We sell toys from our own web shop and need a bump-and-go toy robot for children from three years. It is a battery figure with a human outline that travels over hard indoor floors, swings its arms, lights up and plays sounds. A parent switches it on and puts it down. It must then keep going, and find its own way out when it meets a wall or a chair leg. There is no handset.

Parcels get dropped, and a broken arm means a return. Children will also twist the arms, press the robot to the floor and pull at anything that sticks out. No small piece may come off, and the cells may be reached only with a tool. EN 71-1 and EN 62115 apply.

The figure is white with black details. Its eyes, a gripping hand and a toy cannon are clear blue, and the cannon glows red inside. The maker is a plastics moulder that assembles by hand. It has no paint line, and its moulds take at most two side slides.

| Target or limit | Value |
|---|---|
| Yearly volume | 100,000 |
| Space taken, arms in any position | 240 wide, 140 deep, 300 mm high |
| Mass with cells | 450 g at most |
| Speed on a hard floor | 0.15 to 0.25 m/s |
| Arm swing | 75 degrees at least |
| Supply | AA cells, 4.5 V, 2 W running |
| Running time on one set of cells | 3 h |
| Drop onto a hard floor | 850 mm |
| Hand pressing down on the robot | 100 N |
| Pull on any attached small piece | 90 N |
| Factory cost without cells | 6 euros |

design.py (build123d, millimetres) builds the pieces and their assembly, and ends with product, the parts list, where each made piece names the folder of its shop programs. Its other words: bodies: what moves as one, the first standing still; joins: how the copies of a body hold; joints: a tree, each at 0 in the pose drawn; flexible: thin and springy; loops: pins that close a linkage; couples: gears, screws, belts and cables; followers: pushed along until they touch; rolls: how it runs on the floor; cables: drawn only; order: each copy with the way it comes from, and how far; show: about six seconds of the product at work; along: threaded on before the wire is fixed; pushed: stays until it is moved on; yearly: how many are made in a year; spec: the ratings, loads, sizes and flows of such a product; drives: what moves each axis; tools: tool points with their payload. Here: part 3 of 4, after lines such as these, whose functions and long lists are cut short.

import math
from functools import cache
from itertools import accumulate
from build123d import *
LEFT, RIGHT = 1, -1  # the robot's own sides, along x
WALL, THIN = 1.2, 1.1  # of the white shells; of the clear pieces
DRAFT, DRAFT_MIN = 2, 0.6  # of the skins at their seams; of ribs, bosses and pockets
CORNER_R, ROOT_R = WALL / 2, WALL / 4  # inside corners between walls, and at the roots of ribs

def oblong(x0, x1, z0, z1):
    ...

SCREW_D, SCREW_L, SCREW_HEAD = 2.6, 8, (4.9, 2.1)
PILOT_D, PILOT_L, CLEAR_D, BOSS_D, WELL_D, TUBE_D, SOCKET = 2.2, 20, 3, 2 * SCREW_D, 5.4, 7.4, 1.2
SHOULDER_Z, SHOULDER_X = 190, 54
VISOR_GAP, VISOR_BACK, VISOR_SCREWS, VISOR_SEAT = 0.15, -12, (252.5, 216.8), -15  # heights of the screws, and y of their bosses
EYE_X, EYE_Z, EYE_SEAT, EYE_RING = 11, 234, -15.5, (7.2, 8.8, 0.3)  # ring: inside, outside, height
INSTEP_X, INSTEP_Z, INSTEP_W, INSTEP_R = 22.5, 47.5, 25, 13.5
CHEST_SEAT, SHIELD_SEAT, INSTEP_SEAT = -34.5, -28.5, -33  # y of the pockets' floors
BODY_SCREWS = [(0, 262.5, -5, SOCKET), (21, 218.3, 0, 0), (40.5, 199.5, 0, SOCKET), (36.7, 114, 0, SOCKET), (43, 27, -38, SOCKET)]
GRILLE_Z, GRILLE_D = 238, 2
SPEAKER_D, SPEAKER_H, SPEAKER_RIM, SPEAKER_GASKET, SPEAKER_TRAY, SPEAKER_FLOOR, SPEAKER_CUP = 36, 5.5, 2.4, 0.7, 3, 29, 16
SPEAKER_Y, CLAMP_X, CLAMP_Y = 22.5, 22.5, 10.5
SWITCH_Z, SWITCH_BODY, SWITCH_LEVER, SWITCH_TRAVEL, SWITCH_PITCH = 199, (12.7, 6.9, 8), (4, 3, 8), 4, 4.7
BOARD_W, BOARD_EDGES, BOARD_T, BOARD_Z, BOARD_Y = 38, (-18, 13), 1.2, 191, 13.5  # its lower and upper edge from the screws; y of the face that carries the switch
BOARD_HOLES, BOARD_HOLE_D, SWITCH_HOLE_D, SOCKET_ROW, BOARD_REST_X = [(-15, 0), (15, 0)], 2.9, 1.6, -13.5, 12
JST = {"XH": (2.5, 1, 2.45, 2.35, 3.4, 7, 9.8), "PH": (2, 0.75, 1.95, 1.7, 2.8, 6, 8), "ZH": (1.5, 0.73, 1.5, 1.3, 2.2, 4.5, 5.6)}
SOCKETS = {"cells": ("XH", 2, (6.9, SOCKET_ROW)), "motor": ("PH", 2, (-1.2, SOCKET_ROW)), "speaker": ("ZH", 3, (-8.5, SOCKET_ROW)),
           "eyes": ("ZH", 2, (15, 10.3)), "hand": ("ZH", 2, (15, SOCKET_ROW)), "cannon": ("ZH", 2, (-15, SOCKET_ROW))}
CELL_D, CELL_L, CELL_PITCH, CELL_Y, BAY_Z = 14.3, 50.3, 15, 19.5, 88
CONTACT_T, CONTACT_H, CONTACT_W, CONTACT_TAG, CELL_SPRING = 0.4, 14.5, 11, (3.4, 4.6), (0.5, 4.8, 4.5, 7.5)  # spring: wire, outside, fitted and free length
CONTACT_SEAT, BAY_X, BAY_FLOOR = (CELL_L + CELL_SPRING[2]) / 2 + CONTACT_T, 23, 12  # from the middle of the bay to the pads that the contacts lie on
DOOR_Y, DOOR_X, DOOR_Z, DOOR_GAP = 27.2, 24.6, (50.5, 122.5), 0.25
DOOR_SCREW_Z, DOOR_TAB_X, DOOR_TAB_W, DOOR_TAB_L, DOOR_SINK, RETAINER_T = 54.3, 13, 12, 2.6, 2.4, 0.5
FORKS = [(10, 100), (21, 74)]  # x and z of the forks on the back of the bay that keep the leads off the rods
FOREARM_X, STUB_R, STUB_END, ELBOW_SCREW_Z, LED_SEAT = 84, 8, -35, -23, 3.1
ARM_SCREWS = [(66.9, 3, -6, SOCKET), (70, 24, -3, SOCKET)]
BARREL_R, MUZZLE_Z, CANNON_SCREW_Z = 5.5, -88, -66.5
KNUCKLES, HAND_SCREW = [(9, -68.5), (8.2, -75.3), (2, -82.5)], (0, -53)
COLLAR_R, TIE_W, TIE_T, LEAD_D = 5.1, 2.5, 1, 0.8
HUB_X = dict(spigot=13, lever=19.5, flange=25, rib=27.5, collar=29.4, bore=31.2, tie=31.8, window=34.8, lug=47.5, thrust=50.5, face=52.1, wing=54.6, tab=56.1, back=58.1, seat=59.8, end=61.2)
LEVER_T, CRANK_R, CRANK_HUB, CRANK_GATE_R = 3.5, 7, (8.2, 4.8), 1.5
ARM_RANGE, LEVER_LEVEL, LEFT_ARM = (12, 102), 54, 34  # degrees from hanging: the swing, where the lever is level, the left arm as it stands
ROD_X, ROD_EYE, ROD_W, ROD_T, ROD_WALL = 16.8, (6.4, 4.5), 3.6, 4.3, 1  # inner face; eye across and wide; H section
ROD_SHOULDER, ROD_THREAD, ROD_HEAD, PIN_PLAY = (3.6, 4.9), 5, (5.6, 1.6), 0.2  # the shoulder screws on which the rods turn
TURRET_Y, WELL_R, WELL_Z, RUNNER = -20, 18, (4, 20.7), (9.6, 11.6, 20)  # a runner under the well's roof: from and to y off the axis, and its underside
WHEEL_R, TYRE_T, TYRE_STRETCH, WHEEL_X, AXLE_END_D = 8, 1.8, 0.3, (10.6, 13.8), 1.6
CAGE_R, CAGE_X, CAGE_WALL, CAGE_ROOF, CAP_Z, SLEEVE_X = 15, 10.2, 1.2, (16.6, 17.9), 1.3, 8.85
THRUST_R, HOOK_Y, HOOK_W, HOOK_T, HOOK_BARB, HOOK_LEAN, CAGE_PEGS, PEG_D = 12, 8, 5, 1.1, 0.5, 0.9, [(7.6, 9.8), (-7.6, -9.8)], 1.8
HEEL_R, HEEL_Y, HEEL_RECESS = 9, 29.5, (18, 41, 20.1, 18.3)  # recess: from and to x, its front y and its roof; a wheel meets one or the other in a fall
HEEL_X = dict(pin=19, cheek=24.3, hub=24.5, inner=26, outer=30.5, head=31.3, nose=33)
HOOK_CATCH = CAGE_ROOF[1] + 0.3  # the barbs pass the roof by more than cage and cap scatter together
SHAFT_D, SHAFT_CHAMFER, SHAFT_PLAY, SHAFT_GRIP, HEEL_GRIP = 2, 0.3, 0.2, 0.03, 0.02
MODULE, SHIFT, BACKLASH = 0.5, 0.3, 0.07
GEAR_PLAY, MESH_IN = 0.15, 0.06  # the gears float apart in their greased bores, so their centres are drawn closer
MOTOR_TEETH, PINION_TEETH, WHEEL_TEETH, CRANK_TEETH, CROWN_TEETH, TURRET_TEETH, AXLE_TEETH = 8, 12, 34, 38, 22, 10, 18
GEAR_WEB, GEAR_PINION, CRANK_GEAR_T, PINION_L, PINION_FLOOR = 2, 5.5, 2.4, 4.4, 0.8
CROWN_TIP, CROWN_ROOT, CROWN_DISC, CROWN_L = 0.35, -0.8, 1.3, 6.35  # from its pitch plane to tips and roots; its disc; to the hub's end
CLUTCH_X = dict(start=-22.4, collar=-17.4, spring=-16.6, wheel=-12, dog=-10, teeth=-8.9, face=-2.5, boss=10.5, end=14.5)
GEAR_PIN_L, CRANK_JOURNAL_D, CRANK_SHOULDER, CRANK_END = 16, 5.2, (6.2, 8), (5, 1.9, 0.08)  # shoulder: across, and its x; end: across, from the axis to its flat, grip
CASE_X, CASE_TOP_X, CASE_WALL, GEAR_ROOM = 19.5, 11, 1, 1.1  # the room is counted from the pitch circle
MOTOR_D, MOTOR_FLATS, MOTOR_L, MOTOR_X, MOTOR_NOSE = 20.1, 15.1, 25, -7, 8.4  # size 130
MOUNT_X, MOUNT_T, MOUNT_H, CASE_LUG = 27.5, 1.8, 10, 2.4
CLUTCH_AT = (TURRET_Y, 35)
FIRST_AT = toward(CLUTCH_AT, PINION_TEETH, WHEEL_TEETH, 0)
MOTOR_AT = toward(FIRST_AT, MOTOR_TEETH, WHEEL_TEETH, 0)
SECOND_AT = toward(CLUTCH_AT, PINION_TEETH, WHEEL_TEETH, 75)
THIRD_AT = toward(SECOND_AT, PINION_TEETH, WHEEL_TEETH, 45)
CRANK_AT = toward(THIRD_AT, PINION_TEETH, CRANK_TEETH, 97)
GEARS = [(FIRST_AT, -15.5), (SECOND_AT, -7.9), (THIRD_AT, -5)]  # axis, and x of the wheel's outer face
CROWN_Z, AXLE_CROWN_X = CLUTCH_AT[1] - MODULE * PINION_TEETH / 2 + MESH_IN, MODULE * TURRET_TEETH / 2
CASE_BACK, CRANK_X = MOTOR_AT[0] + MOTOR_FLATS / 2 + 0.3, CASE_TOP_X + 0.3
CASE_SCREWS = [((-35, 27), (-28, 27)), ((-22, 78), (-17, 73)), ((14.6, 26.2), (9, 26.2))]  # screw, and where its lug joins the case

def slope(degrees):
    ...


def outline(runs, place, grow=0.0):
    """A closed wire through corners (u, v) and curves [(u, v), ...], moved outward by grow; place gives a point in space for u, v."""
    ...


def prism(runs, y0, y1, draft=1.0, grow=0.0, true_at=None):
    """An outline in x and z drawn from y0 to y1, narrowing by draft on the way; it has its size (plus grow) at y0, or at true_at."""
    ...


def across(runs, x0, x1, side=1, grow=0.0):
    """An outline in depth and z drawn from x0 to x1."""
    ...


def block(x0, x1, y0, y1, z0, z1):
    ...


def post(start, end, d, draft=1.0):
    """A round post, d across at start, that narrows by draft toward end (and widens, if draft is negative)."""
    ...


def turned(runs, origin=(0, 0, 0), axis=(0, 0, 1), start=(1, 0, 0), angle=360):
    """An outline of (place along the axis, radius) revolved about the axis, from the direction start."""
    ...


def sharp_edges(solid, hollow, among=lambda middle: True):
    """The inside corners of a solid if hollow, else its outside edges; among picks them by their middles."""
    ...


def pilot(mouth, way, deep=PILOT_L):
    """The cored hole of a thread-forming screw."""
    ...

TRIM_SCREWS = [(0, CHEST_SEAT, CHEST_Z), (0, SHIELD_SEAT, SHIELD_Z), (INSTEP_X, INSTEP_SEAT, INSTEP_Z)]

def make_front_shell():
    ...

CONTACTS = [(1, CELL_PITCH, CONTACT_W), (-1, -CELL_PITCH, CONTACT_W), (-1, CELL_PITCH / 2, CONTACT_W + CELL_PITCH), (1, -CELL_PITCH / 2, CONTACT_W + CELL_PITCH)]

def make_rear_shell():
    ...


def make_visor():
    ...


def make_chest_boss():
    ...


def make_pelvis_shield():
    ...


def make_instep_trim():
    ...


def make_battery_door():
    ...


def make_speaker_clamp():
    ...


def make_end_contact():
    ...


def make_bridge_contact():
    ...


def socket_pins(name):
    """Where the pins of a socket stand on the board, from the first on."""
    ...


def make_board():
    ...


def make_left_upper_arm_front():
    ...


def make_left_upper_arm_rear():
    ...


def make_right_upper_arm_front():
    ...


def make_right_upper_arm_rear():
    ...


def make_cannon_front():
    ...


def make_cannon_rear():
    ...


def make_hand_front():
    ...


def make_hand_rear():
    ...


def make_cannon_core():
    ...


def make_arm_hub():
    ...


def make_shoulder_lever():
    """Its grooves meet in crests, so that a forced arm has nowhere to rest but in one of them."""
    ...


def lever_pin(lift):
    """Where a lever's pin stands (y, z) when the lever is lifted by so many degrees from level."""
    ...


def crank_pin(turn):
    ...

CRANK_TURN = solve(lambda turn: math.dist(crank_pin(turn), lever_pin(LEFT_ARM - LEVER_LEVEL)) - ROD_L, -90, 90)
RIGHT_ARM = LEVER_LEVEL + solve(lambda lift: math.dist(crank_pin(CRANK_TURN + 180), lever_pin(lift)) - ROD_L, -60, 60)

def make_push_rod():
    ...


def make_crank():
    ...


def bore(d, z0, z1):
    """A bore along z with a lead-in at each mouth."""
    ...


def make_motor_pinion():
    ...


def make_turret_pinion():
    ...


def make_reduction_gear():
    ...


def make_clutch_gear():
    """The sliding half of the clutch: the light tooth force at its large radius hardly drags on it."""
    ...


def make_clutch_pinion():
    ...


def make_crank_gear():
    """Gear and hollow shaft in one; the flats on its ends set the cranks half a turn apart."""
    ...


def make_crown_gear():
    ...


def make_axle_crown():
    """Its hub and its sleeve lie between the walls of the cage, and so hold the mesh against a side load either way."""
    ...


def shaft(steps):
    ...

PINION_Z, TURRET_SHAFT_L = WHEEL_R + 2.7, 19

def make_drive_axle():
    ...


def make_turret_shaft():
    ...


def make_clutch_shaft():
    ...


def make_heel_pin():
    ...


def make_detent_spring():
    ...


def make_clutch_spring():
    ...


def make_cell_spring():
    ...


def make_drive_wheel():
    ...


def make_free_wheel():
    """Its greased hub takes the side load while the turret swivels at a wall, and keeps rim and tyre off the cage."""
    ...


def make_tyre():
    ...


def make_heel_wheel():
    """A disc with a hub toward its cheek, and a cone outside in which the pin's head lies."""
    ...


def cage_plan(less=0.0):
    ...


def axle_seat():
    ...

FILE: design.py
def make_turret_cage():
    (low, high), boss = CAGE_ROOF, PINION_Z + PINION_L + 0.2
    ring = RUNNER[2] - math.sqrt(THRUST_R ** 2 - RUNNER[0] ** 2) * slope(DRAFT_MIN)
    with BuildPart() as cage:
        extrude(cage_plan(), low - WHEEL_R, taper=-DRAFT_MIN)
        extrude(cage_plan(CAGE_WALL), low - WHEEL_R, taper=DRAFT_MIN, mode=Mode.SUBTRACT)
        # The roof fills the well; the toy's weight rests by four runners on the greased ring, just outside the cap's barbs, whose friction of 1.4 to 2.8 mN m holds the course
        add(turned([(boss, 0), (boss, 2.2), (low, 2.3), (low, WELL_R - 0.3), (high, WELL_R - 0.4), (high, THRUST_R + 0.1), (ring, THRUST_R),
                    (ring, THRUST_R - 1.1), (high, THRUST_R - 1.2), (high, 2.3), (high + 1.4, 2.2), (high + 1.4, 0)]))
        add(prism([(WELL_R - 1, low - 0.1), (WELL_R + 1, low - 0.1), (WELL_R + 1, high + 0.1), (WELL_R - 1.1, high + 0.1)], -8, 8, 0), mode=Mode.SUBTRACT)  # a flat keeps the gate's scar off the well
        for x, y in CAGE_PEGS:
            add(post((x, y, WHEEL_R), (x, y, low + 0.1), 3.8, -DRAFT_MIN))
            add(turned([(WHEEL_R + 0.1, 0), (WHEEL_R + 0.1, PEG_D / 2), (WHEEL_R - 1.7, PEG_D / 2), (WHEEL_R - 2, PEG_D / 2 - 0.3), (WHEEL_R - 2, 0)], (x, y, 0)))
        fillet(sharp_edges(cage.part, True, lambda p: p.Z > WHEEL_R + 1), CORNER_R)
        add([block(-HOOK_W / 2 - 0.3, HOOK_W / 2 + 0.3, way * (HOOK_Y - 0.8), way * (HOOK_Y + HOOK_T + 0.1), low - 1, high + 1) for way in (1, -1)], mode=Mode.SUBTRACT)
        add([bore(SHAFT_D + GEAR_PLAY, boss, high + 1.4), axle_seat()], mode=Mode.SUBTRACT)
    return cage.part


def barb_window(way):
    """The window in the turret's cap through which the mould reaches a barb."""
    low, high, back = CAP_Z + 0.5, HOOK_CATCH, HOOK_Y + HOOK_T
    ring = lambda z, half, y0, y1: Wire.make_polygon([(x, way * y, z) for x, y in oblong(-half, half, y0, y1)])
    foot = back - HOOK_LEAN * high / (high - low)
    return Solid.make_loft([ring(0, HOOK_W / 2 + 1.2, foot, back + 2.1), ring(high, HOOK_W / 2 + 0.2, back, back + 1.1)], ruled=True)


def make_turret_cap():
    floor, catch, back = CAP_Z + 1, HOOK_CATCH, HOOK_Y + HOOK_T
    hook = [(HOOK_Y - HOOK_LEAN - 0.4, floor - 0.5), (back - HOOK_LEAN, floor - 0.5), (back, catch), (back + 0.1 + HOOK_BARB, catch), (back + 0.1 + HOOK_BARB, catch + 0.4), (back - 0.3, catch + 1.6), (HOOK_Y, catch + 1.6)]
    with BuildPart() as cap:
        extrude(cage_plan(), CAP_Z - WHEEL_R, taper=2)
        chamfer(cap.edges().group_by(Axis.Z)[0], 0.6)
        extrude(cage_plan(CAGE_WALL), floor - WHEEL_R, taper=2, mode=Mode.SUBTRACT)
        for x, y in CAGE_PEGS:
            add(post((x, y, WHEEL_R), (x, y, floor - 0.1), 3.8, -DRAFT_MIN))
            add(post((x, y, WHEEL_R), (x, y, CAP_Z), PEG_D + 0.1, DRAFT_MIN), mode=Mode.SUBTRACT)
        for way in (1, -1):
            add(barb_window(way), mode=Mode.SUBTRACT)
            add(across(hook, -HOOK_W, HOOK_W, way) & Solid.make_wedge(HOOK_W + 0.4, 20, 40, 0.25, 0, HOOK_W + 0.15, 40, Plane((-HOOK_W / 2 - 0.2, 20, 0), (1, 0, 0), (0, -1, 0))))
        add(axle_seat(), mode=Mode.SUBTRACT)
    return cap.part


# ================================================================ Gearbox case

def along_x(runs, x0, x1, draft=1.0, grow=0.0):
    """An outline in y and z drawn from x0 to x1, narrowing by draft."""
    return Solid.make_loft([outline(runs, lambda y, z: (x, y, z), more) for x, more in ((x0, grow), (x1, grow - abs(x1 - x0) * slope(draft)))], ruled=True)


def round_about(centre, r, first, last):
    return [(centre[0] + r * math.cos(math.radians(a)), centre[1] + r * math.sin(math.radians(a))) for a in (first + (last - first) * k / 4 for k in range(5))]


def turret_well(way):
    return post((0, TURRET_Y, -5), (0, TURRET_Y, 30), 2 * WELL_R, 0) & along_x(oblong(-50, 10, -2, WELL_Z[1]), 0, way * 25, 1)


def bearing(at, mouth, floor, d, lead):
    """A bore along x through at (y, z), with a funnel at its mouth."""
    way = math.copysign(1, floor - mouth)
    return turned([(mouth, 0), (mouth, d / 2 + lead), (mouth + way * lead, d / 2), (floor, d / 2), (floor, 0)], (0, *at), (1, 0, 0), (0, 0.6, 0.8))


def motor_window():
    """The opening for the motor's rear bearing and terminals."""
    y, z = MOTOR_AT
    return oblong(y - 3.4, y + 3.4, z - 8, z + 8)


def gearbox_half(way):
    floor, ceiling, inside = WELL_Z[1] + 1.1, SECOND_AT[1] + 1.6, CASE_X - CASE_WALL / 2
    wheel_room, crank_room = (MODULE * teeth / 2 + GEAR_ROOM for teeth in (WHEEL_TEETH, CRANK_TEETH))
    lower = [(CASE_BACK - 0.1, floor), (CASE_BACK - 0.1, ceiling), (CLUTCH_AT[0] + 1, ceiling), round_about(CLUTCH_AT, wheel_room, 135, 200), (CLUTCH_AT[0] - 6, floor)]
    upper = [round_about(CRANK_AT, crank_room, 0, 165), round_about(SECOND_AT, wheel_room, 165, 215), CLUTCH_AT, (MOTOR_AT[0], CLUTCH_AT[1] + 4)]
    lead = 0.7 if way == LEFT else 0.3  # the left half goes on blind, over all shafts at once
    on_axis = lambda at, x: (x, *at)
    with BuildPart() as case:
        add(along_x(lower, 0, way * CASE_X, 1, CASE_WALL))
        add(along_x(upper, 0, way * CASE_TOP_X, 1, CASE_WALL))
        add(post((0, TURRET_Y, 0), (0, TURRET_Y, 30), 2 * (WELL_R + WALL), 0) & along_x(oblong(-50, 10, WELL_Z[0], floor + 0.2), 0, way * 25, 1.2))
        for (y, z), root in CASE_SCREWS:
            thick = SCREW_L - 1 if way == RIGHT else CASE_LUG
            add(post((0, y, z), (way * thick, y, z), 5.4 if way == RIGHT else 6.6, 1))
            add(along_x([(y, z - 1.2), (root[0], root[1] - 1.2), (root[0], root[1] + 1.2), (y, z + 1.2)], 0, way * (thick - 0.3), 1))
        # The ear that is screwed to the rear shell
        ear = oblong(CASE_BACK, CASE_BACK + MOUNT_T, CLUTCH_AT[1] - MOUNT_H / 2, CLUTCH_AT[1] + MOUNT_H / 2)
        add(along_x(ear, way * MOUNT_X + way * 3, 0, -DRAFT_MIN, -0.03))
        add(along_x(oblong(CASE_BACK - 1, CASE_BACK + 4, CLUTCH_AT[1] - CLEAR_D / 2, CLUTCH_AT[1] + CLEAR_D / 2), way * (MOUNT_X - CLEAR_D / 2), way * (MOUNT_X + 5), -1), mode=Mode.SUBTRACT)
        add(along_x(lower, 0, way * (CASE_X - CASE_WALL), 1), mode=Mode.SUBTRACT)
        add(along_x(upper, 0, way * (CASE_TOP_X - CASE_WALL), 1), mode=Mode.SUBTRACT)
        add(turret_well(way), mode=Mode.SUBTRACT)
        # Two runners for the turret's ring, and the rib that carries its shaft, on which the crown gear stands
        near, far, under = RUNNER
        round_well = post((0, TURRET_Y, 15), (0, TURRET_Y, 25), 2 * WELL_R + WALL, 0)
        add([along_x(oblong(TURRET_Y + side * near, TURRET_Y + side * far, under, WELL_Z[1] + 0.3), 0, way * WELL_R, -DRAFT_MIN) & round_well for side in (1, -1)])
        add(along_x(oblong(TURRET_Y - 2, TURRET_Y + 2, floor - 0.5, CROWN_Z - CROWN_L - 0.03), 0, way * inside, -DRAFT_MIN))
        add(post((0, TURRET_Y, 15), (0, TURRET_Y, 30), SHAFT_D + GEAR_PLAY, 0), mode=Mode.SUBTRACT)
        add(post((way * CASE_X, TURRET_Y, floor + 1.6), (way * 2.4, TURRET_Y, floor + 1.6), 2.4, DRAFT_MIN), mode=Mode.SUBTRACT)
        # Bosses for the gear pins, which also set each gear's end play
        for (at, x), wall in zip(GEARS, (CASE_X, CASE_X, CASE_TOP_X)):
            face = x - GEAR_PLAY if way == RIGHT else x + GEAR_WEB + GEAR_PINION + GEAR_PLAY
            pin_end = gear_pin_x(x) + (GEAR_PIN_L + 0.1 if way == LEFT else -0.1)
            add(post(on_axis(at, face), on_axis(at, way * (wall - CASE_WALL / 2)), 4.1, -DRAFT_MIN))
            if way * pin_end + CASE_WALL > wall:
                add(post(on_axis(at, way * (wall - CASE_WALL / 2)), on_axis(at, pin_end + way * CASE_WALL), 4.4))
            add(bearing(at, face, pin_end, SHAFT_D + 0.04, lead), mode=Mode.SUBTRACT)
            if wall - way * pin_end > 4:
                add(post(on_axis(at, way * wall), on_axis(at, pin_end + way * CASE_WALL), 2.4, DRAFT_MIN), mode=Mode.SUBTRACT)
        # Bearings of the clutch shaft, which lies between its collar and its left end, and of the crank gear
        if way == RIGHT:
            face, end = CLUTCH_X["collar"] - GEAR_PLAY, CLUTCH_X["start"] - 0.3
            add(post(on_axis(CLUTCH_AT, -inside), on_axis(CLUTCH_AT, end - CASE_WALL), 4.4))
        else:
            face, end = CLUTCH_X["boss"], CLUTCH_X["end"] + GEAR_PLAY
        add(post(on_axis(CLUTCH_AT, face), on_axis(CLUTCH_AT, way * inside), 4.6, -DRAFT_MIN))
        add(bearing(CLUTCH_AT, face, end, SHAFT_D + GEAR_PLAY, 1.3 * lead), mode=Mode.SUBTRACT)
        if way == LEFT:
            add(post(on_axis(CLUTCH_AT, CASE_X), on_axis(CLUTCH_AT, end + CASE_WALL), 2.6), mode=Mode.SUBTRACT)
        face = way * (CRANK_SHOULDER[1] + GEAR_PLAY)
        add(post(on_axis(CRANK_AT, face), on_axis(CRANK_AT, way * (CASE_TOP_X - CASE_WALL / 2)), CRANK_JOURNAL_D + 2.4, -1))
        add(bearing(CRANK_AT, face, way * CASE_X, CRANK_JOURNAL_D + SHAFT_PLAY, lead), mode=Mode.SUBTRACT)
        # Ribs that cradle the motor's can; those of the right half stop its front
        y, z = MOTOR_AT
        tip = 1 if way == LEFT else MOTOR_X + 4
        ribs = [oblong(y + dy - 0.45, y + dy + 0.45, z + math.copysign(8.5, end - z), end) for dy in (-2.6, 2.6) for end in (ceiling + 0.1, floor - 0.1)]
        ribs += [oblong(y + side * 6.6, y + side * 8.2, z + dz - 0.5, z + dz + 0.5) for dz in (-5, 5) for side in ((1, -1) if way == LEFT else (1,))]
        add([along_x(rib, tip, way * inside, -DRAFT_MIN) - motor_room(way, tip) for rib in ribs])
        if way == LEFT:
            add(along_x(motor_window(), CASE_X - 3, CASE_X + 1, -1), mode=Mode.SUBTRACT)
        for (y, z), _ in CASE_SCREWS:
            if way == RIGHT:
                add(post((0, y, z), (1, y, z), 4.2, 5))  # a spigot sets the halves to each other
                add(pilot((1, y, z), (-1, 0, 0), SCREW_L + 1), mode=Mode.SUBTRACT)
            else:
                add([post((0, y, z), (1, y, z), 4.3, 5), post((0, y, z), (CASE_LUG, y, z), CLEAR_D, 0)], mode=Mode.SUBTRACT)
    return case.part


def gear_pin_x(x):
    """Where the pin of the gear at x begins."""
    return x - 4.4


def motor_room(way, mouth):
    """The room for the motor's can, with a lead-in where the ribs begin."""
    y, z = MOTOR_AT
    far = MOTOR_X + MOTOR_L + 0.2 if way == LEFT else MOTOR_X
    can = lambda x0, x1, draft, more: post((x0, y, z), (x1, y, z), MOTOR_D + 2 * more, draft) & along_x(oblong(y - MOTOR_FLATS / 2, y + MOTOR_FLATS / 2, z - 12, z + 12), x0, x1, draft, more)
    return can(far, 0, -DRAFT_MIN, 0.03) + can(mouth + way * 2, mouth - way * 0.1, -15, 0)


def make_gearbox_left():
    return gearbox_half(LEFT)


def make_gearbox_right():
    return gearbox_half(RIGHT)


# ================================================================ Bought parts

def make_screw():
    head_d, head_h = SCREW_HEAD
    with BuildPart() as screw:
        add(turned([(-SCREW_L, 0), (-SCREW_L, 0.25), (2.1 - SCREW_L, SCREW_D / 2), (0, SCREW_D / 2), (0, head_d / 2), [(1.2, head_d / 2), (1.8, 2), (head_h, 1.4)], (head_h, 0)]))
        with Locations((0, 0, head_h)):  # cross recess
            Box(2.6, 0.6, 2, mode=Mode.SUBTRACT)
            Box(0.6, 2.6, 2, mode=Mode.SUBTRACT)
    return screw.part


def make_rod_screw():
    (head_d, head_h), (d, long) = ROD_HEAD, ROD_SHOULDER
    tip = -long - ROD_THREAD
    with BuildPart() as screw:
        add(turned([(tip, 0), (tip, SCREW_D / 2 - 0.4), (tip + 0.5, SCREW_D / 2), (-long, SCREW_D / 2), (-long, d / 2), (0, d / 2), (0, head_d / 2), [(0.7, head_d / 2), (1.3, 2.2), (head_h, 1.4)], (head_h, 0)]))
        with Locations((0, 0, head_h)):  # cross recess
            Box(2.6, 0.6, 2, mode=Mode.SUBTRACT)
            Box(0.6, 2.6, 2, mode=Mode.SUBTRACT)
    return screw.part


def make_spring_washer():
    with BuildPart() as washer:
        with BuildSketch():
            Circle(4.5)
            Circle(1.6, mode=Mode.SUBTRACT)
        extrude(amount=0.8)
    return washer.part


def make_retainer():
    """It grips the thread of the door's screw, which so stays in the door."""
    with BuildPart() as washer:
        with BuildSketch():
            Circle(3)
            Circle(SCREW_D / 2, mode=Mode.SUBTRACT)  # as the thread has spread it
        extrude(amount=RETAINER_T)
    return washer.part


def make_cable_tie():
    """Drawn tight round an arm's hub and the two leads that lie on it."""
    with BuildPart() as tie:
        with BuildSketch():
            for more, mode in ((TIE_T, Mode.ADD), (0, Mode.SUBTRACT)):
                Circle(COLLAR_R + more, mode=mode)
                with Locations((COLLAR_R, 0)):
                    RectangleRounded(2 * (LEAD_D + more), 2 * (LEAD_D + more), LEAD_D / 2 + more, mode=mode)
        extrude(amount=TIE_W)
        with Locations((0, -COLLAR_R - 2, TIE_W / 2)):
            Box(4.4, 3.6, 4.4)  # head
    return tie.part


def make_gear_pin():
    return shaft([(SHAFT_D, 0, GEAR_PIN_L)])


def make_motor():
    with BuildPart() as motor:
        for less, top, long in ((0, 0, MOTOR_L - 5), (1, 5 - MOTOR_L, 5)):  # can and end cap
            with BuildSketch(Plane.XY.offset(top)):
                Circle((MOTOR_D - less) / 2)
                Rectangle(MOTOR_D, MOTOR_FLATS - less, mode=Mode.INTERSECT)
            extrude(amount=-long)
        fillet(motor.faces().sort_by(Axis.Z)[-1].edges(), 0.9)
        add([post((0, 0, 0), (0, 0, 1.6), 6.1, 0), post((0, 0, -MOTOR_L), (0, 0, -MOTOR_L - 1.5), 6.1, 0)])
        Cylinder(SHAFT_D / 2 + 0.02, 5.2, mode=Mode.SUBTRACT)
        with Locations((-6.6, 0, -MOTOR_L - 1.5), (6.6, 0, -MOTOR_L - 1.5)):
            Box(0.4, 2, 3)  # terminals
    return motor.part


def make_motor_shaft():
    with BuildPart() as rod:
        add(post((0, 0, -2.5), (0, 0, MOTOR_NOSE), SHAFT_D, 0))
        chamfer(rod.edges().group_by(Axis.Z)[-1], 0.2)
    return rod.part


def make_capacitor():
    with BuildPart() as capacitor:
        Cylinder(2.2, 1.6, align=(Align.CENTER, Align.CENTER, Align.MIN))
        add(post((-7, 0, 0.25), (7, 0, 0.25), 0.5, 0))
    return capacitor.part


def make_cell():
    with BuildPart() as cell:
        Cylinder(CELL_D / 2, CELL_L - 1.2, align=(Align.CENTER, Align.CENTER, Align.MIN))
        chamfer(cell.edges(), 0.4)
        Cylinder(2.55, CELL_L, align=(Align.CENTER, Align.CENTER, Align.MIN))
    return cell.part


def make_led():
    with BuildPart() as led:
        add(turned([(0, 0), (0, 1.9), (1, 1.9), (1, 1.5), [(3.66, 1.5), (4.72, 1.06), (5.16, 0)]]))
        with Locations((-1.25, 0, -2), (1.25, 0, -2)):
            Box(0.5, 0.5, 4)
    return led.part


def make_speaker_basket():
    a, b, g = SPEAKER_D / 2 - SPEAKER_RIM - 0.8, SPEAKER_FLOOR / 2, -SPEAKER_GASKET
    with BuildPart() as basket:
        add(turned([(-SPEAKER_TRAY, 0), (-SPEAKER_TRAY, b), (g, a), (g, SPEAKER_D / 2 - SPEAKER_RIM), (0, SPEAKER_D / 2 - SPEAKER_RIM), (0, SPEAKER_D / 2), (g - 0.5, SPEAKER_D / 2), (g - 0.5, a + 0.5),
                    (-SPEAKER_TRAY - 0.5, b + 0.4), (-SPEAKER_TRAY - 0.5, SPEAKER_CUP / 2), (-SPEAKER_H, SPEAKER_CUP / 2), (-SPEAKER_H, 0)]))
        with Locations((0, -11.2, -SPEAKER_TRAY - 0.8)):
            Box(7, 5, 0.6)  # terminals
    return basket.part

def make_speaker_cone():
    a, c = SPEAKER_D / 2 - SPEAKER_RIM - 0.02, SPEAKER_CUP * 0.36
    line = [(-1, 0), (-1.3, c / 2), (-2.4, c), (-SPEAKER_GASKET, a - 3), (-SPEAKER_GASKET, a)]
    with BuildPart() as cone:
        add(turned([*line, *((z + 0.25, r) for z, r in line[::-1])]))
    return cone.part


def make_switch():
    long, wide, high = SWITCH_BODY
    with BuildPart() as switch:
        Box(long, wide, high, align=(Align.CENTER, Align.CENTER, Align.MIN))
        with Locations((0, 0, high)):
            Box(SWITCH_LEVER[0] + SWITCH_TRAVEL + 0.1, SWITCH_LEVER[1] + 0.2, 2, mode=Mode.SUBTRACT)
        with Locations((0, 0, -1.2)), GridLocations(SWITCH_PITCH, 1, 3, 1):
            Box(1.2, 0.4, 4)
    return switch.part


def make_switch_lever():
    with BuildPart() as lever:
        with Locations((0, 0, SWITCH_BODY[2] - 0.95)):
            Box(*SWITCH_LEVER[:2], SWITCH_LEVER[2] + 0.95, align=(Align.CENTER, Align.CENTER, Align.MIN))
    return lever.part


def jst_pins(series, poles):
    pitch, hole, *_, high, _ = JST[series]
    return [post((x, 0, -3), (x, 0, high - 1), hole - 0.25, 0) for x in ((k - (poles - 1) / 2) * pitch for k in range(poles))]


def make_plug(series, poles):
    pitch, _, beyond, above, below, high, mated = JST[series]
    half, wall = (poles - 1) * pitch / 2 + beyond, pitch / 3
    with BuildPart() as plug:
        add(block(wall - half, half - wall, wall - below, above - wall, high / 4, mated))
        add(block(-pitch / 2, pitch / 2, 0, above, high / 4, mated))  # its key
        add(jst_pins(series, poles), mode=Mode.SUBTRACT)
    return plug.part


def make_socket(series, poles):
    pitch, _, beyond, above, below, high, _ = JST[series]
    half = (poles - 1) * pitch / 2 + beyond
    with BuildPart() as socket:
        add(block(-half, half, -below, above, 0, high))
        add(make_plug(series, poles), mode=Mode.SUBTRACT)
        add(jst_pins(series, poles))
    return socket.part


# ================================================================ Places

def pointing(point, way, x_dir=None):
    """The place of a piece whose z axis points that way."""
    return Plane(origin=point, x_dir=x_dir or ((0, 1, 0) if way[0] else (1, 0, 0)), z_dir=way).location


def on_x(x, at, turn=0.0, way=1):
    """The place of a piece on an axis along x through at (y, z), with its own x axis turned from +y toward +z."""
    return pointing((x, *at), (way, 0, 0), (0, math.cos(math.radians(turn)), math.sin(math.radians(turn))))


def meshing(turn, teeth, other_teeth, direction):
    """How a gear must be turned to mesh with one that is turned so, from which it lies in that direction."""
    return direction + 180 + 180 / other_teeth - (turn - direction) * teeth / other_teeth


def heading(a, b):
    return math.degrees(math.atan2(b[1] - a[1], b[0] - a[0]))


UP, DOWN, AHEAD, BACK, TO_LEFT, TO_RIGHT = (0, 0, 1), (0, 0, -1), (0, -1, 0), (0, 1, 0), (1, 0, 0), (-1, 0, 0)
SIDES, SIDE_NAME = (LEFT, RIGHT), {LEFT: "left", RIGHT: "right"}
ARM_ANGLE, CRANK_ANGLE = {LEFT: LEFT_ARM, RIGHT: RIGHT_ARM}, {LEFT: CRANK_TURN, RIGHT: CRANK_TURN + 180}
ARM = {way: Pos(0, 0, SHOULDER_Z) * Rot(-ARM_ANGLE[way], 0, 0) for way in SIDES}
LOWER_ARM = {way: ARM[way] * Pos(way * FOREARM_X, 0, 0) for way in SIDES}
LEVER_PIN, CRANK_PIN = {way: lever_pin(ARM_ANGLE[way] - LEVER_LEVEL) for way in SIDES}, {way: crank_pin(CRANK_ANGLE[way]) for way in SIDES}
SHOULDER, AXLE, HEEL = (0, SHOULDER_Z), (TURRET_Y, WHEEL_R), (HEEL_Y, HEEL_R)
THIRD_TURN = meshing(CRANK_TURN, CRANK_TEETH, PINION_TEETH, heading(CRANK_AT, THIRD_AT))
SECOND_TURN = meshing(THIRD_TURN, WHEEL_TEETH, PINION_TEETH, heading(THIRD_AT, SECOND_AT))
CLUTCH_TURN = meshing(SECOND_TURN, WHEEL_TEETH, PINION_TEETH, heading(SECOND_AT, CLUTCH_AT))
FIRST_TURN = meshing(CLUTCH_TURN, WHEEL_TEETH, PINION_TEETH, heading(CLUTCH_AT, FIRST_AT))
MOTOR_TURN = meshing(FIRST_TURN, WHEEL_TEETH, MOTOR_TEETH, heading(FIRST_AT, MOTOR_AT))
CROWN_TURN = 180 / CROWN_TEETH - (CLUTCH_TURN + 90) * PINION_TEETH / CROWN_TEETH
MIRRORED_SCREWS = [(way * x, z, meet) for x, z, meet, _ in BODY_SCREWS for way in (SIDES if x else (LEFT,))]
TRIM_PLACES = [*TRIM_SCREWS, (-INSTEP_X, INSTEP_SEAT, INSTEP_Z)]
CELLS = [(1, CELL_PITCH), (-1, 0), (1, -CELL_PITCH)]  # the end at which each has its plus, and its x
CELL_END = CONTACT_SEAT - CONTACT_T
TAG_Y = BAY_FLOOR - CONTACT_TAG[1] + 1.2
ROD_OUT = ROD_X + ROD_EYE[1] + PIN_PLAY
MOTOR_BACK = MOTOR_X + MOTOR_L + 3
SOCKET_AT, LAMPS = {name: pointing((x, BOARD_Y - BOARD_T, BOARD_Z + z), AHEAD) for name, (*_, (x, z)) in SOCKETS.items()}, ("eyes", "hand", "cannon")

if __name__ == "__main__":
    screw, rod_screw, gear, heel_pin, tyre, led, tie = make_screw(), make_rod_screw(), make_reduction_gear(), make_heel_pin(), make_tyre(), make_led(), make_cable_tie()
    lamp_socket, lamp_plug = make_socket("ZH", 2), make_plug("ZH", 2)
    instep, end_contact, bridge, cell, cell_spring, gear_pin = make_instep_trim(), make_end_contact(), make_bridge_contact(), make_cell(), make_cell_spring(), make_gear_pin()
    hub, lever, detent_spring, washer, rod, crank, heel_wheel = make_arm_hub(), make_shoulder_lever(), make_detent_spring(), make_spring_washer(), make_push_rod(), make_crank(), make_heel_wheel()
    assembly = Compound(children=[
        make_rear_shell(),  # Rear shell-1
        make_front_shell(),  # Front shell-1
        *[pointing((x, meet + WALL, z), BACK) * screw for x, z, meet in MIRRORED_SCREWS],  # Body screw
        make_visor(),  # Visor-1
        *[pointing((0, VISOR_SEAT + WALL, z), BACK) * screw for z in VISOR_SCREWS],  # Visor screw
        *[pointing((way * EYE_X, EYE_SEAT + 1, EYE_Z), AHEAD) * led for way in SIDES],  # Eye LED
        Pos(TRIM_PLACES[0]) * make_chest_boss(),  # Chest boss-1
        Pos(TRIM_PLACES[1]) * make_pelvis_shield(),  # Pelvis shield-1
        *[Pos(place) * instep for place in TRIM_PLACES[2:]],  # Instep trim
        *[pointing((x, y + WALL, z), BACK) * screw for x, y, z in TRIM_PLACES],  # Trim screw
        pointing((0, SPEAKER_Y, GRILLE_Z), BACK, TO_RIGHT) * make_speaker_basket(),  # Speaker basket-1
        pointing((0, SPEAKER_Y, GRILLE_Z), BACK, TO_RIGHT) * make_speaker_cone(),  # Speaker cone-1
        pointing((0, CLAMP_Y, GRILLE_Z), BACK) * make_speaker_clamp(),  # Speaker clamp-1
        *[pointing((way * CLAMP_X, CLAMP_Y - WALL, GRILLE_Z), AHEAD) * screw for way in SIDES],  # Speaker screw
        pointing((0, BOARD_Y, BOARD_Z), AHEAD) * make_board(),  # Board-1
        *[pointing((x, BOARD_Y - BOARD_T, BOARD_Z + z), AHEAD) * screw for x, z in BOARD_HOLES],  # Board screw
        pointing((0, BOARD_Y, SWITCH_Z), BACK) * make_switch(),  # Slide switch-1
        pointing((SWITCH_TRAVEL / 2, BOARD_Y, SWITCH_Z), BACK) * make_switch_lever(),  # Switch lever-1
        SOCKET_AT["cells"] * make_socket("XH", 2),  # XH2 socket-1
        SOCKET_AT["cells"] * make_plug("XH", 2),  # XH2 plug-1
        SOCKET_AT["motor"] * make_socket("PH", 2),  # PH2 socket-1
        SOCKET_AT["motor"] * make_plug("PH", 2),  # PH2 plug-1
        SOCKET_AT["speaker"] * make_socket("ZH", 3),  # ZH3 socket-1
        SOCKET_AT["speaker"] * make_plug("ZH", 3),  # ZH3 plug-1
        *[SOCKET_AT[name] * lamp_socket for name in LAMPS],  # ZH2 socket
        *[SOCKET_AT[name] * lamp_plug for name in LAMPS],  # ZH2 plug
        *[pointing((x, BAY_FLOOR, BAY_Z + end * CONTACT_SEAT), (0, 0, -end), (-end, 0, 0)) * end_contact for end, x, _ in CONTACTS[:2]],  # End contact
        *[pointing((x, BAY_FLOOR, BAY_Z + end * CONTACT_SEAT), (0, 0, -end), (-end, 0, 0)) * bridge for end, x, _ in CONTACTS[2:]],  # Bridge contact
        *[pointing((x, CELL_Y, BAY_Z - end * CELL_END), (0, 0, end)) * cell_spring for end, x in CELLS],  # Cell spring
        *[pointing((x, CELL_Y, BAY_Z + end * (CELL_END - CELL_L)), (0, 0, end)) * cell for end, x in CELLS],  # Cell
        Pos(0, DOOR_Y, BAY_Z) * make_battery_door(),  # Battery door-1
        pointing((0, DOOR_Y - DOOR_SINK + WALL, DOOR_SCREW_Z), BACK) * screw,  # Door screw-1
        pointing((0, DOOR_Y - DOOR_SINK, DOOR_SCREW_Z), AHEAD) * make_retainer(),  # Retaining washer-1
        *[on_x(0, HEEL, 0, way) * heel_wheel for way in SIDES],  # Heel wheel
        *[on_x(0, HEEL, 0, way) * heel_pin for way in SIDES],  # Heel pin
        make_gearbox_right(),  # Gearbox right-1
        make_gearbox_left(),  # Gearbox left-1
        *[on_x(CASE_LUG, at) * screw for at, _ in CASE_SCREWS],  # Gearbox screw
        *[pointing((way * MOUNT_X, CASE_BACK, CLUTCH_AT[1]), AHEAD) * screw for way in SIDES],  # Mount screw
        on_x(MOTOR_X, MOTOR_AT, 90, RIGHT) * make_motor(),  # Motor-1
        on_x(MOTOR_X, MOTOR_AT, 90, RIGHT) * make_motor_shaft(),  # Motor shaft-1
        on_x(MOTOR_BACK, MOTOR_AT, 90) * make_capacitor(),  # Motor capacitor-1
        on_x(MOTOR_X - MOTOR_NOSE - PINION_FLOOR, MOTOR_AT, MOTOR_TURN) * make_motor_pinion(),  # Motor pinion-1
        *[on_x(gear_pin_x(x), at) * gear_pin for at, x in GEARS],  # Gear pin
        *[on_x(x, at, turn) * gear for (at, x), turn in zip(GEARS, (FIRST_TURN, SECOND_TURN, THIRD_TURN))],  # Reduction gear
        on_x(0, CLUTCH_AT) * make_clutch_shaft(),  # Clutch shaft-1
        on_x(CLUTCH_X["wheel"], CLUTCH_AT, CLUTCH_TURN) * make_clutch_gear(),  # Clutch gear-1
        on_x(CLUTCH_X["dog"], CLUTCH_AT, CLUTCH_TURN) * make_clutch_pinion(),  # Clutch pinion-1
        on_x(CLUTCH_X["spring"], CLUTCH_AT) * make_clutch_spring(),  # Clutch spring-1
        on_x(0, CRANK_AT, CRANK_TURN) * make_crank_gear(),  # Crank gear-1
        *[on_x(way * CRANK_X, CRANK_AT, CRANK_ANGLE[way], way) * crank for way in SIDES],  # Crank
        *[on_x(way * ROD_OUT, CRANK_PIN[way], 0, way) * rod_screw for way in SIDES],  # Crank screw
        *[on_x(way * (ROD_X + ROD_EYE[1] / 2), CRANK_PIN[way], heading(CRANK_PIN[way], LEVER_PIN[way])) * rod for way in SIDES],  # Push rod
        Pos(0, TURRET_Y, PINION_Z + PINION_FLOOR) * make_turret_shaft(),  # Turret shaft-1
        Pos(0, TURRET_Y, PINION_Z) * make_turret_pinion(),  # Turret pinion-1
        Pos(0, TURRET_Y, CROWN_Z) * Rot(0, 0, CROWN_TURN) * make_crown_gear(),  # Crown gear-1
        Pos(0, TURRET_Y, 0) * make_turret_cage(),  # Turret cage-1
        Pos(0, TURRET_Y, 0) * make_turret_cap(),  # Turret cap-1
        on_x(0, AXLE) * make_drive_axle(),  # Drive axle-1
        on_x(AXLE_CROWN_X, AXLE, 90 + 180 / AXLE_TEETH, RIGHT) * make_axle_crown(),  # Axle crown-1
        on_x(-WHEEL_X[0], AXLE, 0, RIGHT) * make_drive_wheel(),  # Drive wheel-1
        on_x(WHEEL_X[0], AXLE) * make_free_wheel(),  # Free wheel-1
        *[on_x(way * WHEEL_X[0], AXLE, 0, way) * tyre for way in (RIGHT, LEFT)],  # Tyre
        *[ARM[way] * Rot(0, 90 - 90 * way, 0) * hub for way in SIDES],  # Arm hub
        *[ARM[way] * on_x(way * (HUB_X["tie"] + TIE_W / 2) - TIE_W / 2, (0, 0)) * tie for way in SIDES],  # Cable tie
        *[on_x(way * (HUB_X["flange"] - LEVER_T), SHOULDER, heading(SHOULDER, LEVER_PIN[way]), way) * lever for way in SIDES],  # Shoulder lever
        *[on_x(way * (ROD_X - PIN_PLAY), LEVER_PIN[way], 0, -way) * rod_screw for way in SIDES],  # Lever screw
        *[on_x(way * HUB_X["spigot"], SHOULDER, 0, way) * detent_spring for way in SIDES],  # Detent spring
        *[on_x(way * HUB_X["spigot"], SHOULDER, 0, -way) * washer for way in SIDES],  # Detent washer
        *[on_x(way * (HUB_X["spigot"] - 0.8), SHOULDER, 0, -way) * screw for way in SIDES],  # Hub screw
        ARM[LEFT] * make_left_upper_arm_front(),  # Left upper arm front-1
        ARM[LEFT] * make_left_upper_arm_rear(),  # Left upper arm rear-1
        ARM[RIGHT] * make_right_upper_arm_front(),  # Right upper arm front-1
        ARM[RIGHT] * make_right_upper_arm_rear(),  # Right upper arm rear-1
        *[ARM[way] * pointing((way * x, meet + WALL, z), BACK) * screw for way in SIDES for x, z, meet, _ in ARM_SCREWS],  # Arm screw
        *[LOWER_ARM[way] * pointing((0, 0, STUB_END + 2.55), DOWN) * led for way in SIDES],  # Arm LED
        LOWER_ARM[LEFT] * make_hand_front(),  # Hand front-1
        LOWER_ARM[LEFT] * make_hand_rear(),  # Hand rear-1
        LOWER_ARM[RIGHT] * make_cannon_front(),  # Cannon front-1
        LOWER_ARM[RIGHT] * make_cannon_rear(),  # Cannon rear-1
        LOWER_ARM[RIGHT] * make_cannon_core(),  # Cannon core-1
        *[LOWER_ARM[way] * pointing((x, WALL, z), BACK) * screw for way, low in ((LEFT, HAND_SCREW), (RIGHT, (0, CANNON_SCREW_Z))) for x, z in ((0, ELBOW_SCREW_Z), low)],  # Forearm screw
    ])


# ================================================================ The product

def made(name, material, finish, folder=None):
    return {name: {"folder": folder or name.lower().replace(" ", "_"), "material": material, "finish": finish}}


def copies(name, *numbers):
    return [f"{name}-{n}" for n in numbers]


def hinge(name, on, at, axis=TO_LEFT, **more):
    return {"name": name, "type": "hinge", "on": on, "moves": name, "at": at, "axis": axis, **more}


def put(names, way=None, travel=20, **more):
    return {"put": [names] if isinstance(names, str) else names, **({"from": way, "travel": travel} if way else {}), **more}


def in_arm(way, x, y, z):
    """A point of the left arm's drawing, on the arm of that side as it stands."""
    return tuple((ARM[way] * Pos(way * x, y, z)).position)


def lead(colour, *stretches):
    """An insulated 28 AWG lead through stretches of (body, points)."""
    spots = [(body, Vector(p)) for body, points in stretches for p in points]
    ways = [(spots[min(k + 1, len(spots) - 1)][1] - p).normalized() + (p - spots[k - 1][1]).normalized() if 0 < k < len(spots) - 1 else spots[max(k, 1)][1] - spots[max(k, 1) - 1][1] for k, (_, p) in enumerate(spots)]
    return {"d": LEAD_D, "finish": f"{colour} plastic", "through": [[body, tuple(p), tuple(way.normalized())] for (body, p), way in zip(spots, ways)]}


def from_plug(name, pole):
    """Where a lead leaves its plug; plus, pole 0, is on the last pin."""
    (x, z), top = socket_pins(name)[pole - 1], BOARD_Y - BOARD_T - JST[SOCKETS[name][0]][-1]
    return [(x, top, BOARD_Z + z), (x, top - 1.5, BOARD_Z + z)]


def in_fork(number, way, pole):
    x, z = FORKS[number]
    return [(way * (x + (pole - 0.5) * LEAD_D), BAY_FLOOR - WALL - 1.5, z + dz) for dz in (3, -3)]


def arm_lead(way, pole):
    """From the board by a slack loop under the tie and through the hub's window and bore, past the screws of armour and elbow to the lamp."""
    s = 1 - 2 * pole
    loop = [(way * 18 + s, 4 + s / 2, 173), (way * 25, 9 + s, 169 + s), (way * 31, 14 + s, 175)]
    tied = [(HUB_X["tie"] + x, COLLAR_R + y, s * LEAD_D / 2) for x, y in ((-2.3, 5), (0, LEAD_D / 2), (TIE_W, LEAD_D / 2))]
    inside = [*tied, (38, 3.8, s * 0.6), (43, 1, s * 0.6), (52, s * 0.4, s * 0.4), (58, s * 0.6, -0.5), (62, s * 0.6, -1.8), (66.5, s * 0.6, -3), (72, s, -4), (78, s, -7), (FOREARM_X + s * 2, 0, -13),
              (FOREARM_X + s * 5.2, 0, ELBOW_SCREW_Z), (FOREARM_X + s * 1.25, 0, STUB_END + 6.5)]
    return lead(("yellow", "white")[pole], ("body", from_plug("hand" if way == LEFT else "cannon", pole) + loop), (f"{SIDE_NAME[way]} arm", [in_arm(way, *p) for p in inside]))


def eye_lead(pole):
    """With a loop in the head, which lets the front shell lie beside the rear one while the plug goes on."""
    s = 1 - 2 * pole
    loop = [(12, 2, 206), (8, -2, 214), (0, -3, 221), (-13, -1, 226), (-20, 0, 239), (-13, 0, 252), (0, 0, 255), (13, 0, 252), (20, -1, 243), (17, -4, 236)]
    return lead(("yellow", "white")[pole], ("body", from_plug("eyes", pole) + [(x, y - s * 0.6, z) for x, y, z in loop] + [(EYE_X + s * 1.25, EYE_SEAT + 4.5, EYE_Z)]))


def arm_steps(way):
    n, side, fore = (1, "Left", "Hand") if way == LEFT else (2, "Right", "Cannon")
    back, down, inward = (tuple(Vector(in_arm(way, *p)) - Vector(in_arm(way, 0, 0, 0))) for p in (BACK, DOWN, TO_RIGHT))
    ahead = tuple(-c for c in back)
    return {"group": f"{SIDE_NAME[way]} arm", "steps": [
        put(f"{side} upper arm front-1"), put(f"Arm hub-{n}", back, 30), put(f"Arm LED-{n}", back), put(f"Cable tie-{n}", in_place="tied"), put(f"{side} upper arm rear-1", back, 30), put(copies("Arm screw", 2 * n - 1, 2 * n), back, 40),
        *([put("Cannon core-1", down, 30)] if way == RIGHT else []), put(f"{fore} front-1", ahead, 40), put(f"{fore} rear-1", back, 30), put(copies("Forearm screw", 2 * n - 1, 2 * n), back, 30),
        *(put(f"{name}-{n}", inward) for name in ("Shoulder lever", "Detent spring", "Detent washer", "Hub screw", "Push rod", "Lever screw"))]}


# The clear pieces are of the transparent grade of ABS
WHITE, BLACK, BLUE, NATURAL, ACETAL, STEEL = "#f4f4f6 plastic", "#141414 plastic", "clear blue", "#efece2 plastic", "acetal (POM)", "cold-heading steel C10C"
SCREW_USES = ["Body", "Visor", "Trim", "Speaker", "Board", "Door", "Gearbox", "Mount", "Hub", "Arm", "Forearm"]
MOTOR, SPEAKER, SWITCH = "small brushed DC motor 130, 4.5 V, 11000 rpm, knurled shaft", "small loudspeaker 36 x 5.5, 8 ohm, 0.5 W", "slide switch SPDT, 12.7 x 6.9, 4 mm travel, lever 8, 3 A"
ROD_SCREW = {"bought": f"shoulder screw for plastics {SCREW_D} x {ROD_THREAD}, shoulder {ROD_SHOULDER[0]} x {ROD_SHOULDER[1]}, cross recess", "material": "steel", "finish": "zinc steel", "grams": 0.8,
             "threads": [{"male": True, "d": SCREW_D, "pitch": -0.9, "from": [0, 0, -ROD_SHOULDER[1]], "to": [0, 0, -ROD_SHOULDER[1] - ROD_THREAD]}]}
CONNECTORS = {"XH2": ("B2B-XH-A", "XHP-2", 0.25), "PH2": ("B2B-PH-K-S", "PHR-2", 0.13), "ZH3": ("B3B-ZR", "ZHR-3", 0.08), "ZH2": ("B2B-ZR", "ZHR-2", 0.06)}  # socket, plug, grams of each
PLUGGED = ["XH2 {}-1", "PH2 {}-1", "ZH3 {}-1", *copies("ZH2 {}", 1, 2, 3)]
CROWN_RATIO, STAGE_RATIO, CRANK_RATIO = CROWN_TEETH / PINION_TEETH, WHEEL_TEETH / PINION_TEETH, CRANK_TEETH / PINION_TEETH
SHAFT_RATIO = WHEEL_TEETH / MOTOR_TEETH * STAGE_RATIO * CROWN_RATIO  # 22.1 from motor to turret shaft, and so 39.7 to the wheels
SWING_TURN = 360 * STAGE_RATIO ** 2 * CRANK_RATIO / CROWN_RATIO  # degrees of the turret shaft for one whole swing of the arms

product = {
    "name": "Bump-and-go toy robot",
    "yearly": 100000,
    "pieces": {
        **made("Rear shell", "ABS", WHITE), **made("Front shell", "ABS", WHITE), **made("Battery door", "ABS", WHITE), **made("Speaker clamp", "ABS", WHITE),
        **made("Visor", "ABS", BLUE), **made("Chest boss", "ABS", BLACK), **made("Pelvis shield", "ABS", BLACK), **made("Instep trim", "ABS", BLACK),
        **made("Left upper arm front", "ABS", WHITE), **made("Left upper arm rear", "ABS", WHITE), **made("Right upper arm front", "ABS", WHITE), **made("Right upper arm rear", "ABS", WHITE),
        **made("Hand front", "ABS", BLUE), **made("Hand rear", "ABS", BLUE), **made("Cannon front", "ABS", BLUE), **made("Cannon rear", "ABS", BLUE), **made("Cannon core", "ABS", "clear red"),
        **made("Arm hub", ACETAL, NATURAL), **made("Shoulder lever", "PA6", NATURAL), **made("Push rod", ACETAL, NATURAL), **made("Crank", ACETAL, NATURAL),
        **made("Gearbox left", "PA6", WHITE), **made("Gearbox right", "PA6", WHITE), **made("Turret cage", ACETAL, BLACK), **made("Turret cap", ACETAL, BLACK),
        **made("Motor pinion", ACETAL, NATURAL), **made("Reduction gear", ACETAL, NATURAL), **made("Clutch gear", ACETAL, "yellow plastic"), **made("Clutch pinion", "PA6", NATURAL),
        **made("Crank gear", ACETAL, "yellow plastic"), **made("Crown gear", ACETAL, NATURAL), **made("Axle crown", ACETAL, NATURAL), **made("Turret pinion", ACETAL, NATURAL),
        **made("Drive wheel", ACETAL, BLACK), **made("Free wheel", ACETAL, BLACK), **made("Tyre", "TPE", "black rubber"), **made("Heel wheel", ACETAL, WHITE),
        **made("Drive axle", STEEL, "nickel"), **made("Turret shaft", STEEL, "nickel"), **made("Clutch shaft", STEEL, "nickel"), **made("Heel pin", STEEL, "nickel"),
        **made("Detent spring", "spring steel", "steel"), **made("Clutch spring", "spring steel", "steel"), **made("Cell spring", "spring steel", "nickel"),
        **made("End contact", "spring steel", "nickel"), **made("Bridge contact", "spring steel", "nickel"), **made("Board", "FR4", "green"),
        **{f"{use} screw": {"bought": f"TAPPING {SCREW_D}x{SCREW_L}"} for use in SCREW_USES},
        "Crank screw": ROD_SCREW, "Lever screw": ROD_SCREW,
        **{f"{size} {part}": {"bought": f"keyed connector {part}, JST {number}", "material": "nylon", "finish": NATURAL, "grams": grams}
           for size, (*numbers, grams) in CONNECTORS.items() for part, number in zip(("socket", "plug"), numbers)},
        "Gear pin": {"bought": f"ISO2338 {SHAFT_D}x{GEAR_PIN_L}"},
        "Detent washer": {"bought": "large washer ISO 7093 M3, 3.2 x 9 x 0.8", "material": "steel", "finish": "zinc steel", "grams": 0.35},
        "Retaining washer": {"bought": "retaining washer for a captive M2.5 screw, 6 x 0.5", "material": "nylon", "finish": NATURAL, "grams": 0.013},
        "Cable tie": {"bought": "cable tie 2.5 x 100", "material": "nylon", "finish": NATURAL, "grams": 0.15, "flexible": True},
        "Cell": {"bought": "CELL AA", "grams": 23},
        "Eye LED": {"bought": "LED 3", "finish": "white"}, "Arm LED": {"bought": "LED 3", "finish": "white"},
        "Motor": {"bought": MOTOR, "material": "steel", "finish": "zinc steel", "grams": 16.6}, "Motor shaft": {"bought": MOTOR, "material": "steel", "finish": "steel", "grams": 0.27},
        "Motor capacitor": {"bought": "ceramic disc capacitor 100 nF 50 V, motor suppression", "material": "ceramic", "finish": "orange", "grams": 0.1},
        "Speaker basket": {"bought": SPEAKER, "material": "zinc steel", "finish": "zinc steel", "grams": 8.7},
        "Speaker cone": {"bought": SPEAKER, "material": "polyester film", "finish": "black", "grams": 0.26, "flexible": True},
        "Slide switch": {"bought": SWITCH, "material": "zinc steel", "finish": "zinc steel", "grams": 1.54}, "Switch lever": {"bought": SWITCH, "material": "pom", "finish": "#d81e1e plastic", "grams": 0.3},
    },
    "bodies": {
        "body": ["Rear shell-1"],
        "switch": ["Switch lever-1"],
        "motor rotor": ["Motor shaft-1", "Motor pinion-1"],
        "first gear": ["Reduction gear-1"], "second gear": ["Reduction gear-2"], "third gear": ["Reduction gear-3"],
        "clutch": [f"Clutch {part}-1" for part in ("shaft", "gear", "pinion", "spring")],
        "turret shaft": ["Turret shaft-1", "Turret pinion-1", "Crown gear-1"],
        "turret": ["Turret cage-1", "Turret cap-1"],
        "drive axle": ["Drive axle-1", "Axle crown-1", "Drive wheel-1", "Tyre-1"],
        "free wheel": ["Free wheel-1", "Tyre-2"],
        "left heel wheel": ["Heel wheel-1"], "right heel wheel": ["Heel wheel-2"],
        "crankshaft": ["Crank gear-1", *copies("Crank", 1, 2), *copies("Crank screw", 1, 2)],
        "left rod": ["Push rod-1"], "right rod": ["Push rod-2"],
        **{f"{side.lower()} arm": [*(f"{name}-{n}" for name in ("Arm hub", "Cable tie", "Shoulder lever", "Lever screw", "Detent spring", "Detent washer", "Hub screw", "Arm LED")),
                                   *(f"{name} {half}-1" for name in (f"{side} upper arm", fore) for half in ("front", "rear")), *copies("Arm screw", 2 * n - 1, 2 * n), *copies("Forearm screw", 2 * n - 1, 2 * n), *more]
           for n, side, fore, more in ((1, "Left", "Hand", []), (2, "Right", "Cannon", ["Cannon core-1"]))},
    },
    "joins": [
        *([a, b, "press"] for a, b in [("Motor pinion-1", "Motor shaft-1"), ("Clutch pinion-1", "Clutch shaft-1"), ("Turret pinion-1", "Turret shaft-1"), ("Crown gear-1", "Turret shaft-1"),
                                       ("Axle crown-1", "Drive axle-1"), ("Drive wheel-1", "Drive axle-1"), ("Tyre-1", "Drive wheel-1"), ("Tyre-2", "Free wheel-1")]),
        *([f"{a}-{n}", b, "press"] for n in (1, 2) for a, b in [("Crank", "Crank gear-1"), ("Heel pin", "Rear shell-1")]),
        *([name.format("socket"), "Board-1", "solder"] for name in PLUGGED), *([name.format("plug"), name.format("socket"), "press"] for name in PLUGGED),
        *([contact, "Rear shell-1", "press"] for contact in (*copies("End contact", 1, 2), *copies("Bridge contact", 1, 2))),  # by their barbs
        *([led, "Visor-1", "glue"] for led in copies("Eye LED", 1, 2)),
        ["Turret cap-1", "Turret cage-1", "snap"],
        *([f"Cable tie-{n}", f"Arm hub-{n}", "tie"] for n in (1, 2)),
        *([a, b, "solder"] for a, b in [("Slide switch-1", "Board-1"), ("Motor capacitor-1", "Motor-1"), ("Cell spring-1", "Bridge contact-1"), ("Cell spring-2", "Bridge contact-2"), ("Cell spring-3", "End contact-2")]),
    ],
    # The cranks set the arms' swing, which is given with a degree to spare; the stops lie 5 degrees past it, and only a forced arm meets them
    "joints": [
        hinge("turret", "body", (0, TURRET_Y, RUNNER[2]), UP),
        hinge("drive axle", "turret", (0, *AXLE)),
        hinge("free wheel", "turret", (sum(WHEEL_X) / 2, *AXLE)),
        *(hinge(f"{SIDE_NAME[way]} heel wheel", "body", (way * (HEEL_X["inner"] + HEEL_X["outer"]) / 2, *HEEL)) for way in SIDES),
        hinge("turret shaft", "body", (0, TURRET_Y, WELL_Z[1] + 2), UP),
        hinge("clutch", "body", (0, *CLUTCH_AT)),
        *(hinge(f"{name} gear", "body", (x + GEAR_WEB, *at)) for name, (at, x) in zip(("first", "second", "third"), GEARS)),
        hinge("motor rotor", "body", (MOTOR_X, *MOTOR_AT)),
        hinge("crankshaft", "body", (0, *CRANK_AT)),
        *(hinge(f"{SIDE_NAME[way]} rod", "crankshaft", (way * (ROD_X + ROD_EYE[1] / 2), *CRANK_PIN[way])) for way in SIDES),
        *(hinge(f"{SIDE_NAME[way]} arm", "body", (way * SHOULDER_X, *SHOULDER), TO_RIGHT, range=[end + play - ARM_ANGLE[way] for end, play in zip(ARM_RANGE, (-1, 1))]) for way in SIDES),
        {"name": "switch", "type": "slide", "on": "body", "moves": "switch", "at": (0, BOARD_Y + SWITCH_BODY[2], SWITCH_Z), "axis": TO_RIGHT, "range": [0, SWITCH_TRAVEL]},
    ],
    "loops": [{"between": [f"{SIDE_NAME[way]} rod", f"{SIDE_NAME[way]} arm"], "at": (way * (ROD_X + ROD_EYE[1] / 2), *LEVER_PIN[way]), "axis": TO_LEFT} for way in SIDES],
    "couples": [
        {"follows": "clutch", "drive": "turret shaft", "ratio": -CROWN_RATIO, "between": ["Clutch pinion-1", "Crown gear-1"]},
        {"follows": "first gear", "drive": "clutch", "ratio": -STAGE_RATIO, "between": ["Reduction gear-1", "Clutch gear-1"]},
        {"follows": "motor rotor", "drive": "first gear", "ratio": -WHEEL_TEETH / MOTOR_TEETH, "between": ["Motor pinion-1", "Reduction gear-1"]},
        {"follows": "second gear", "drive": "clutch", "ratio": -1 / STAGE_RATIO, "between": ["Reduction gear-2", "Clutch pinion-1"]},
        {"follows": "third gear", "drive": "second gear", "ratio": -1 / STAGE_RATIO, "between": ["Reduction gear-3", "Reduction gear-2"]},
        {"follows": "crankshaft", "drive": "third gear", "ratio": -1 / CRANK_RATIO, "between": ["Crank gear-1", "Reduction gear-3"]},
    ],
    # The turret is a differential: the pinion turns the axle's crown gear, 10 to 18, until the toy meets something and pushes with 0.18 to 0.35 N; then the turret swivels.
    # The fast wheel lies across from the crown gear, so that the moment of its push and the pinion's oppose each other: 12.2 - 4.4 = 7.8 mN m a newton, and under 1 mN m on an open floor.
    "followers": [{"joint": "drive axle", "between": ["Axle crown-1", "Turret pinion-1"], "pushed": True}],
    # The one motor gives 0.7 mN m at 9,000 rpm, through gears of 75% efficiency; the clutch sets the peak. It drives wheels, swivel and arms alike
    "drives": [{"joint": "turret shaft", "by": ["Motor-1", "Motor shaft-1"], "rated": 0.011, "peak": 0.017, "speed": round(9000 * 6 / SHAFT_RATIO)}],
    "tools": [{"on": on, "at": in_arm(way, FOREARM_X, 0, MUZZLE_Z), "payload_kg": 0} for on, way in (("Hand front-1", LEFT), ("Cannon front-1", RIGHT))],  # both are ornaments
    "rolls": {"along": AHEAD, "driven_by": "drive axle", "wheels": [["drive axle", "Tyre-1"], ["free wheel", "Tyre-2"], ["left heel wheel", "Heel wheel-1"], ["right heel wheel", "Heel wheel-2"]]},
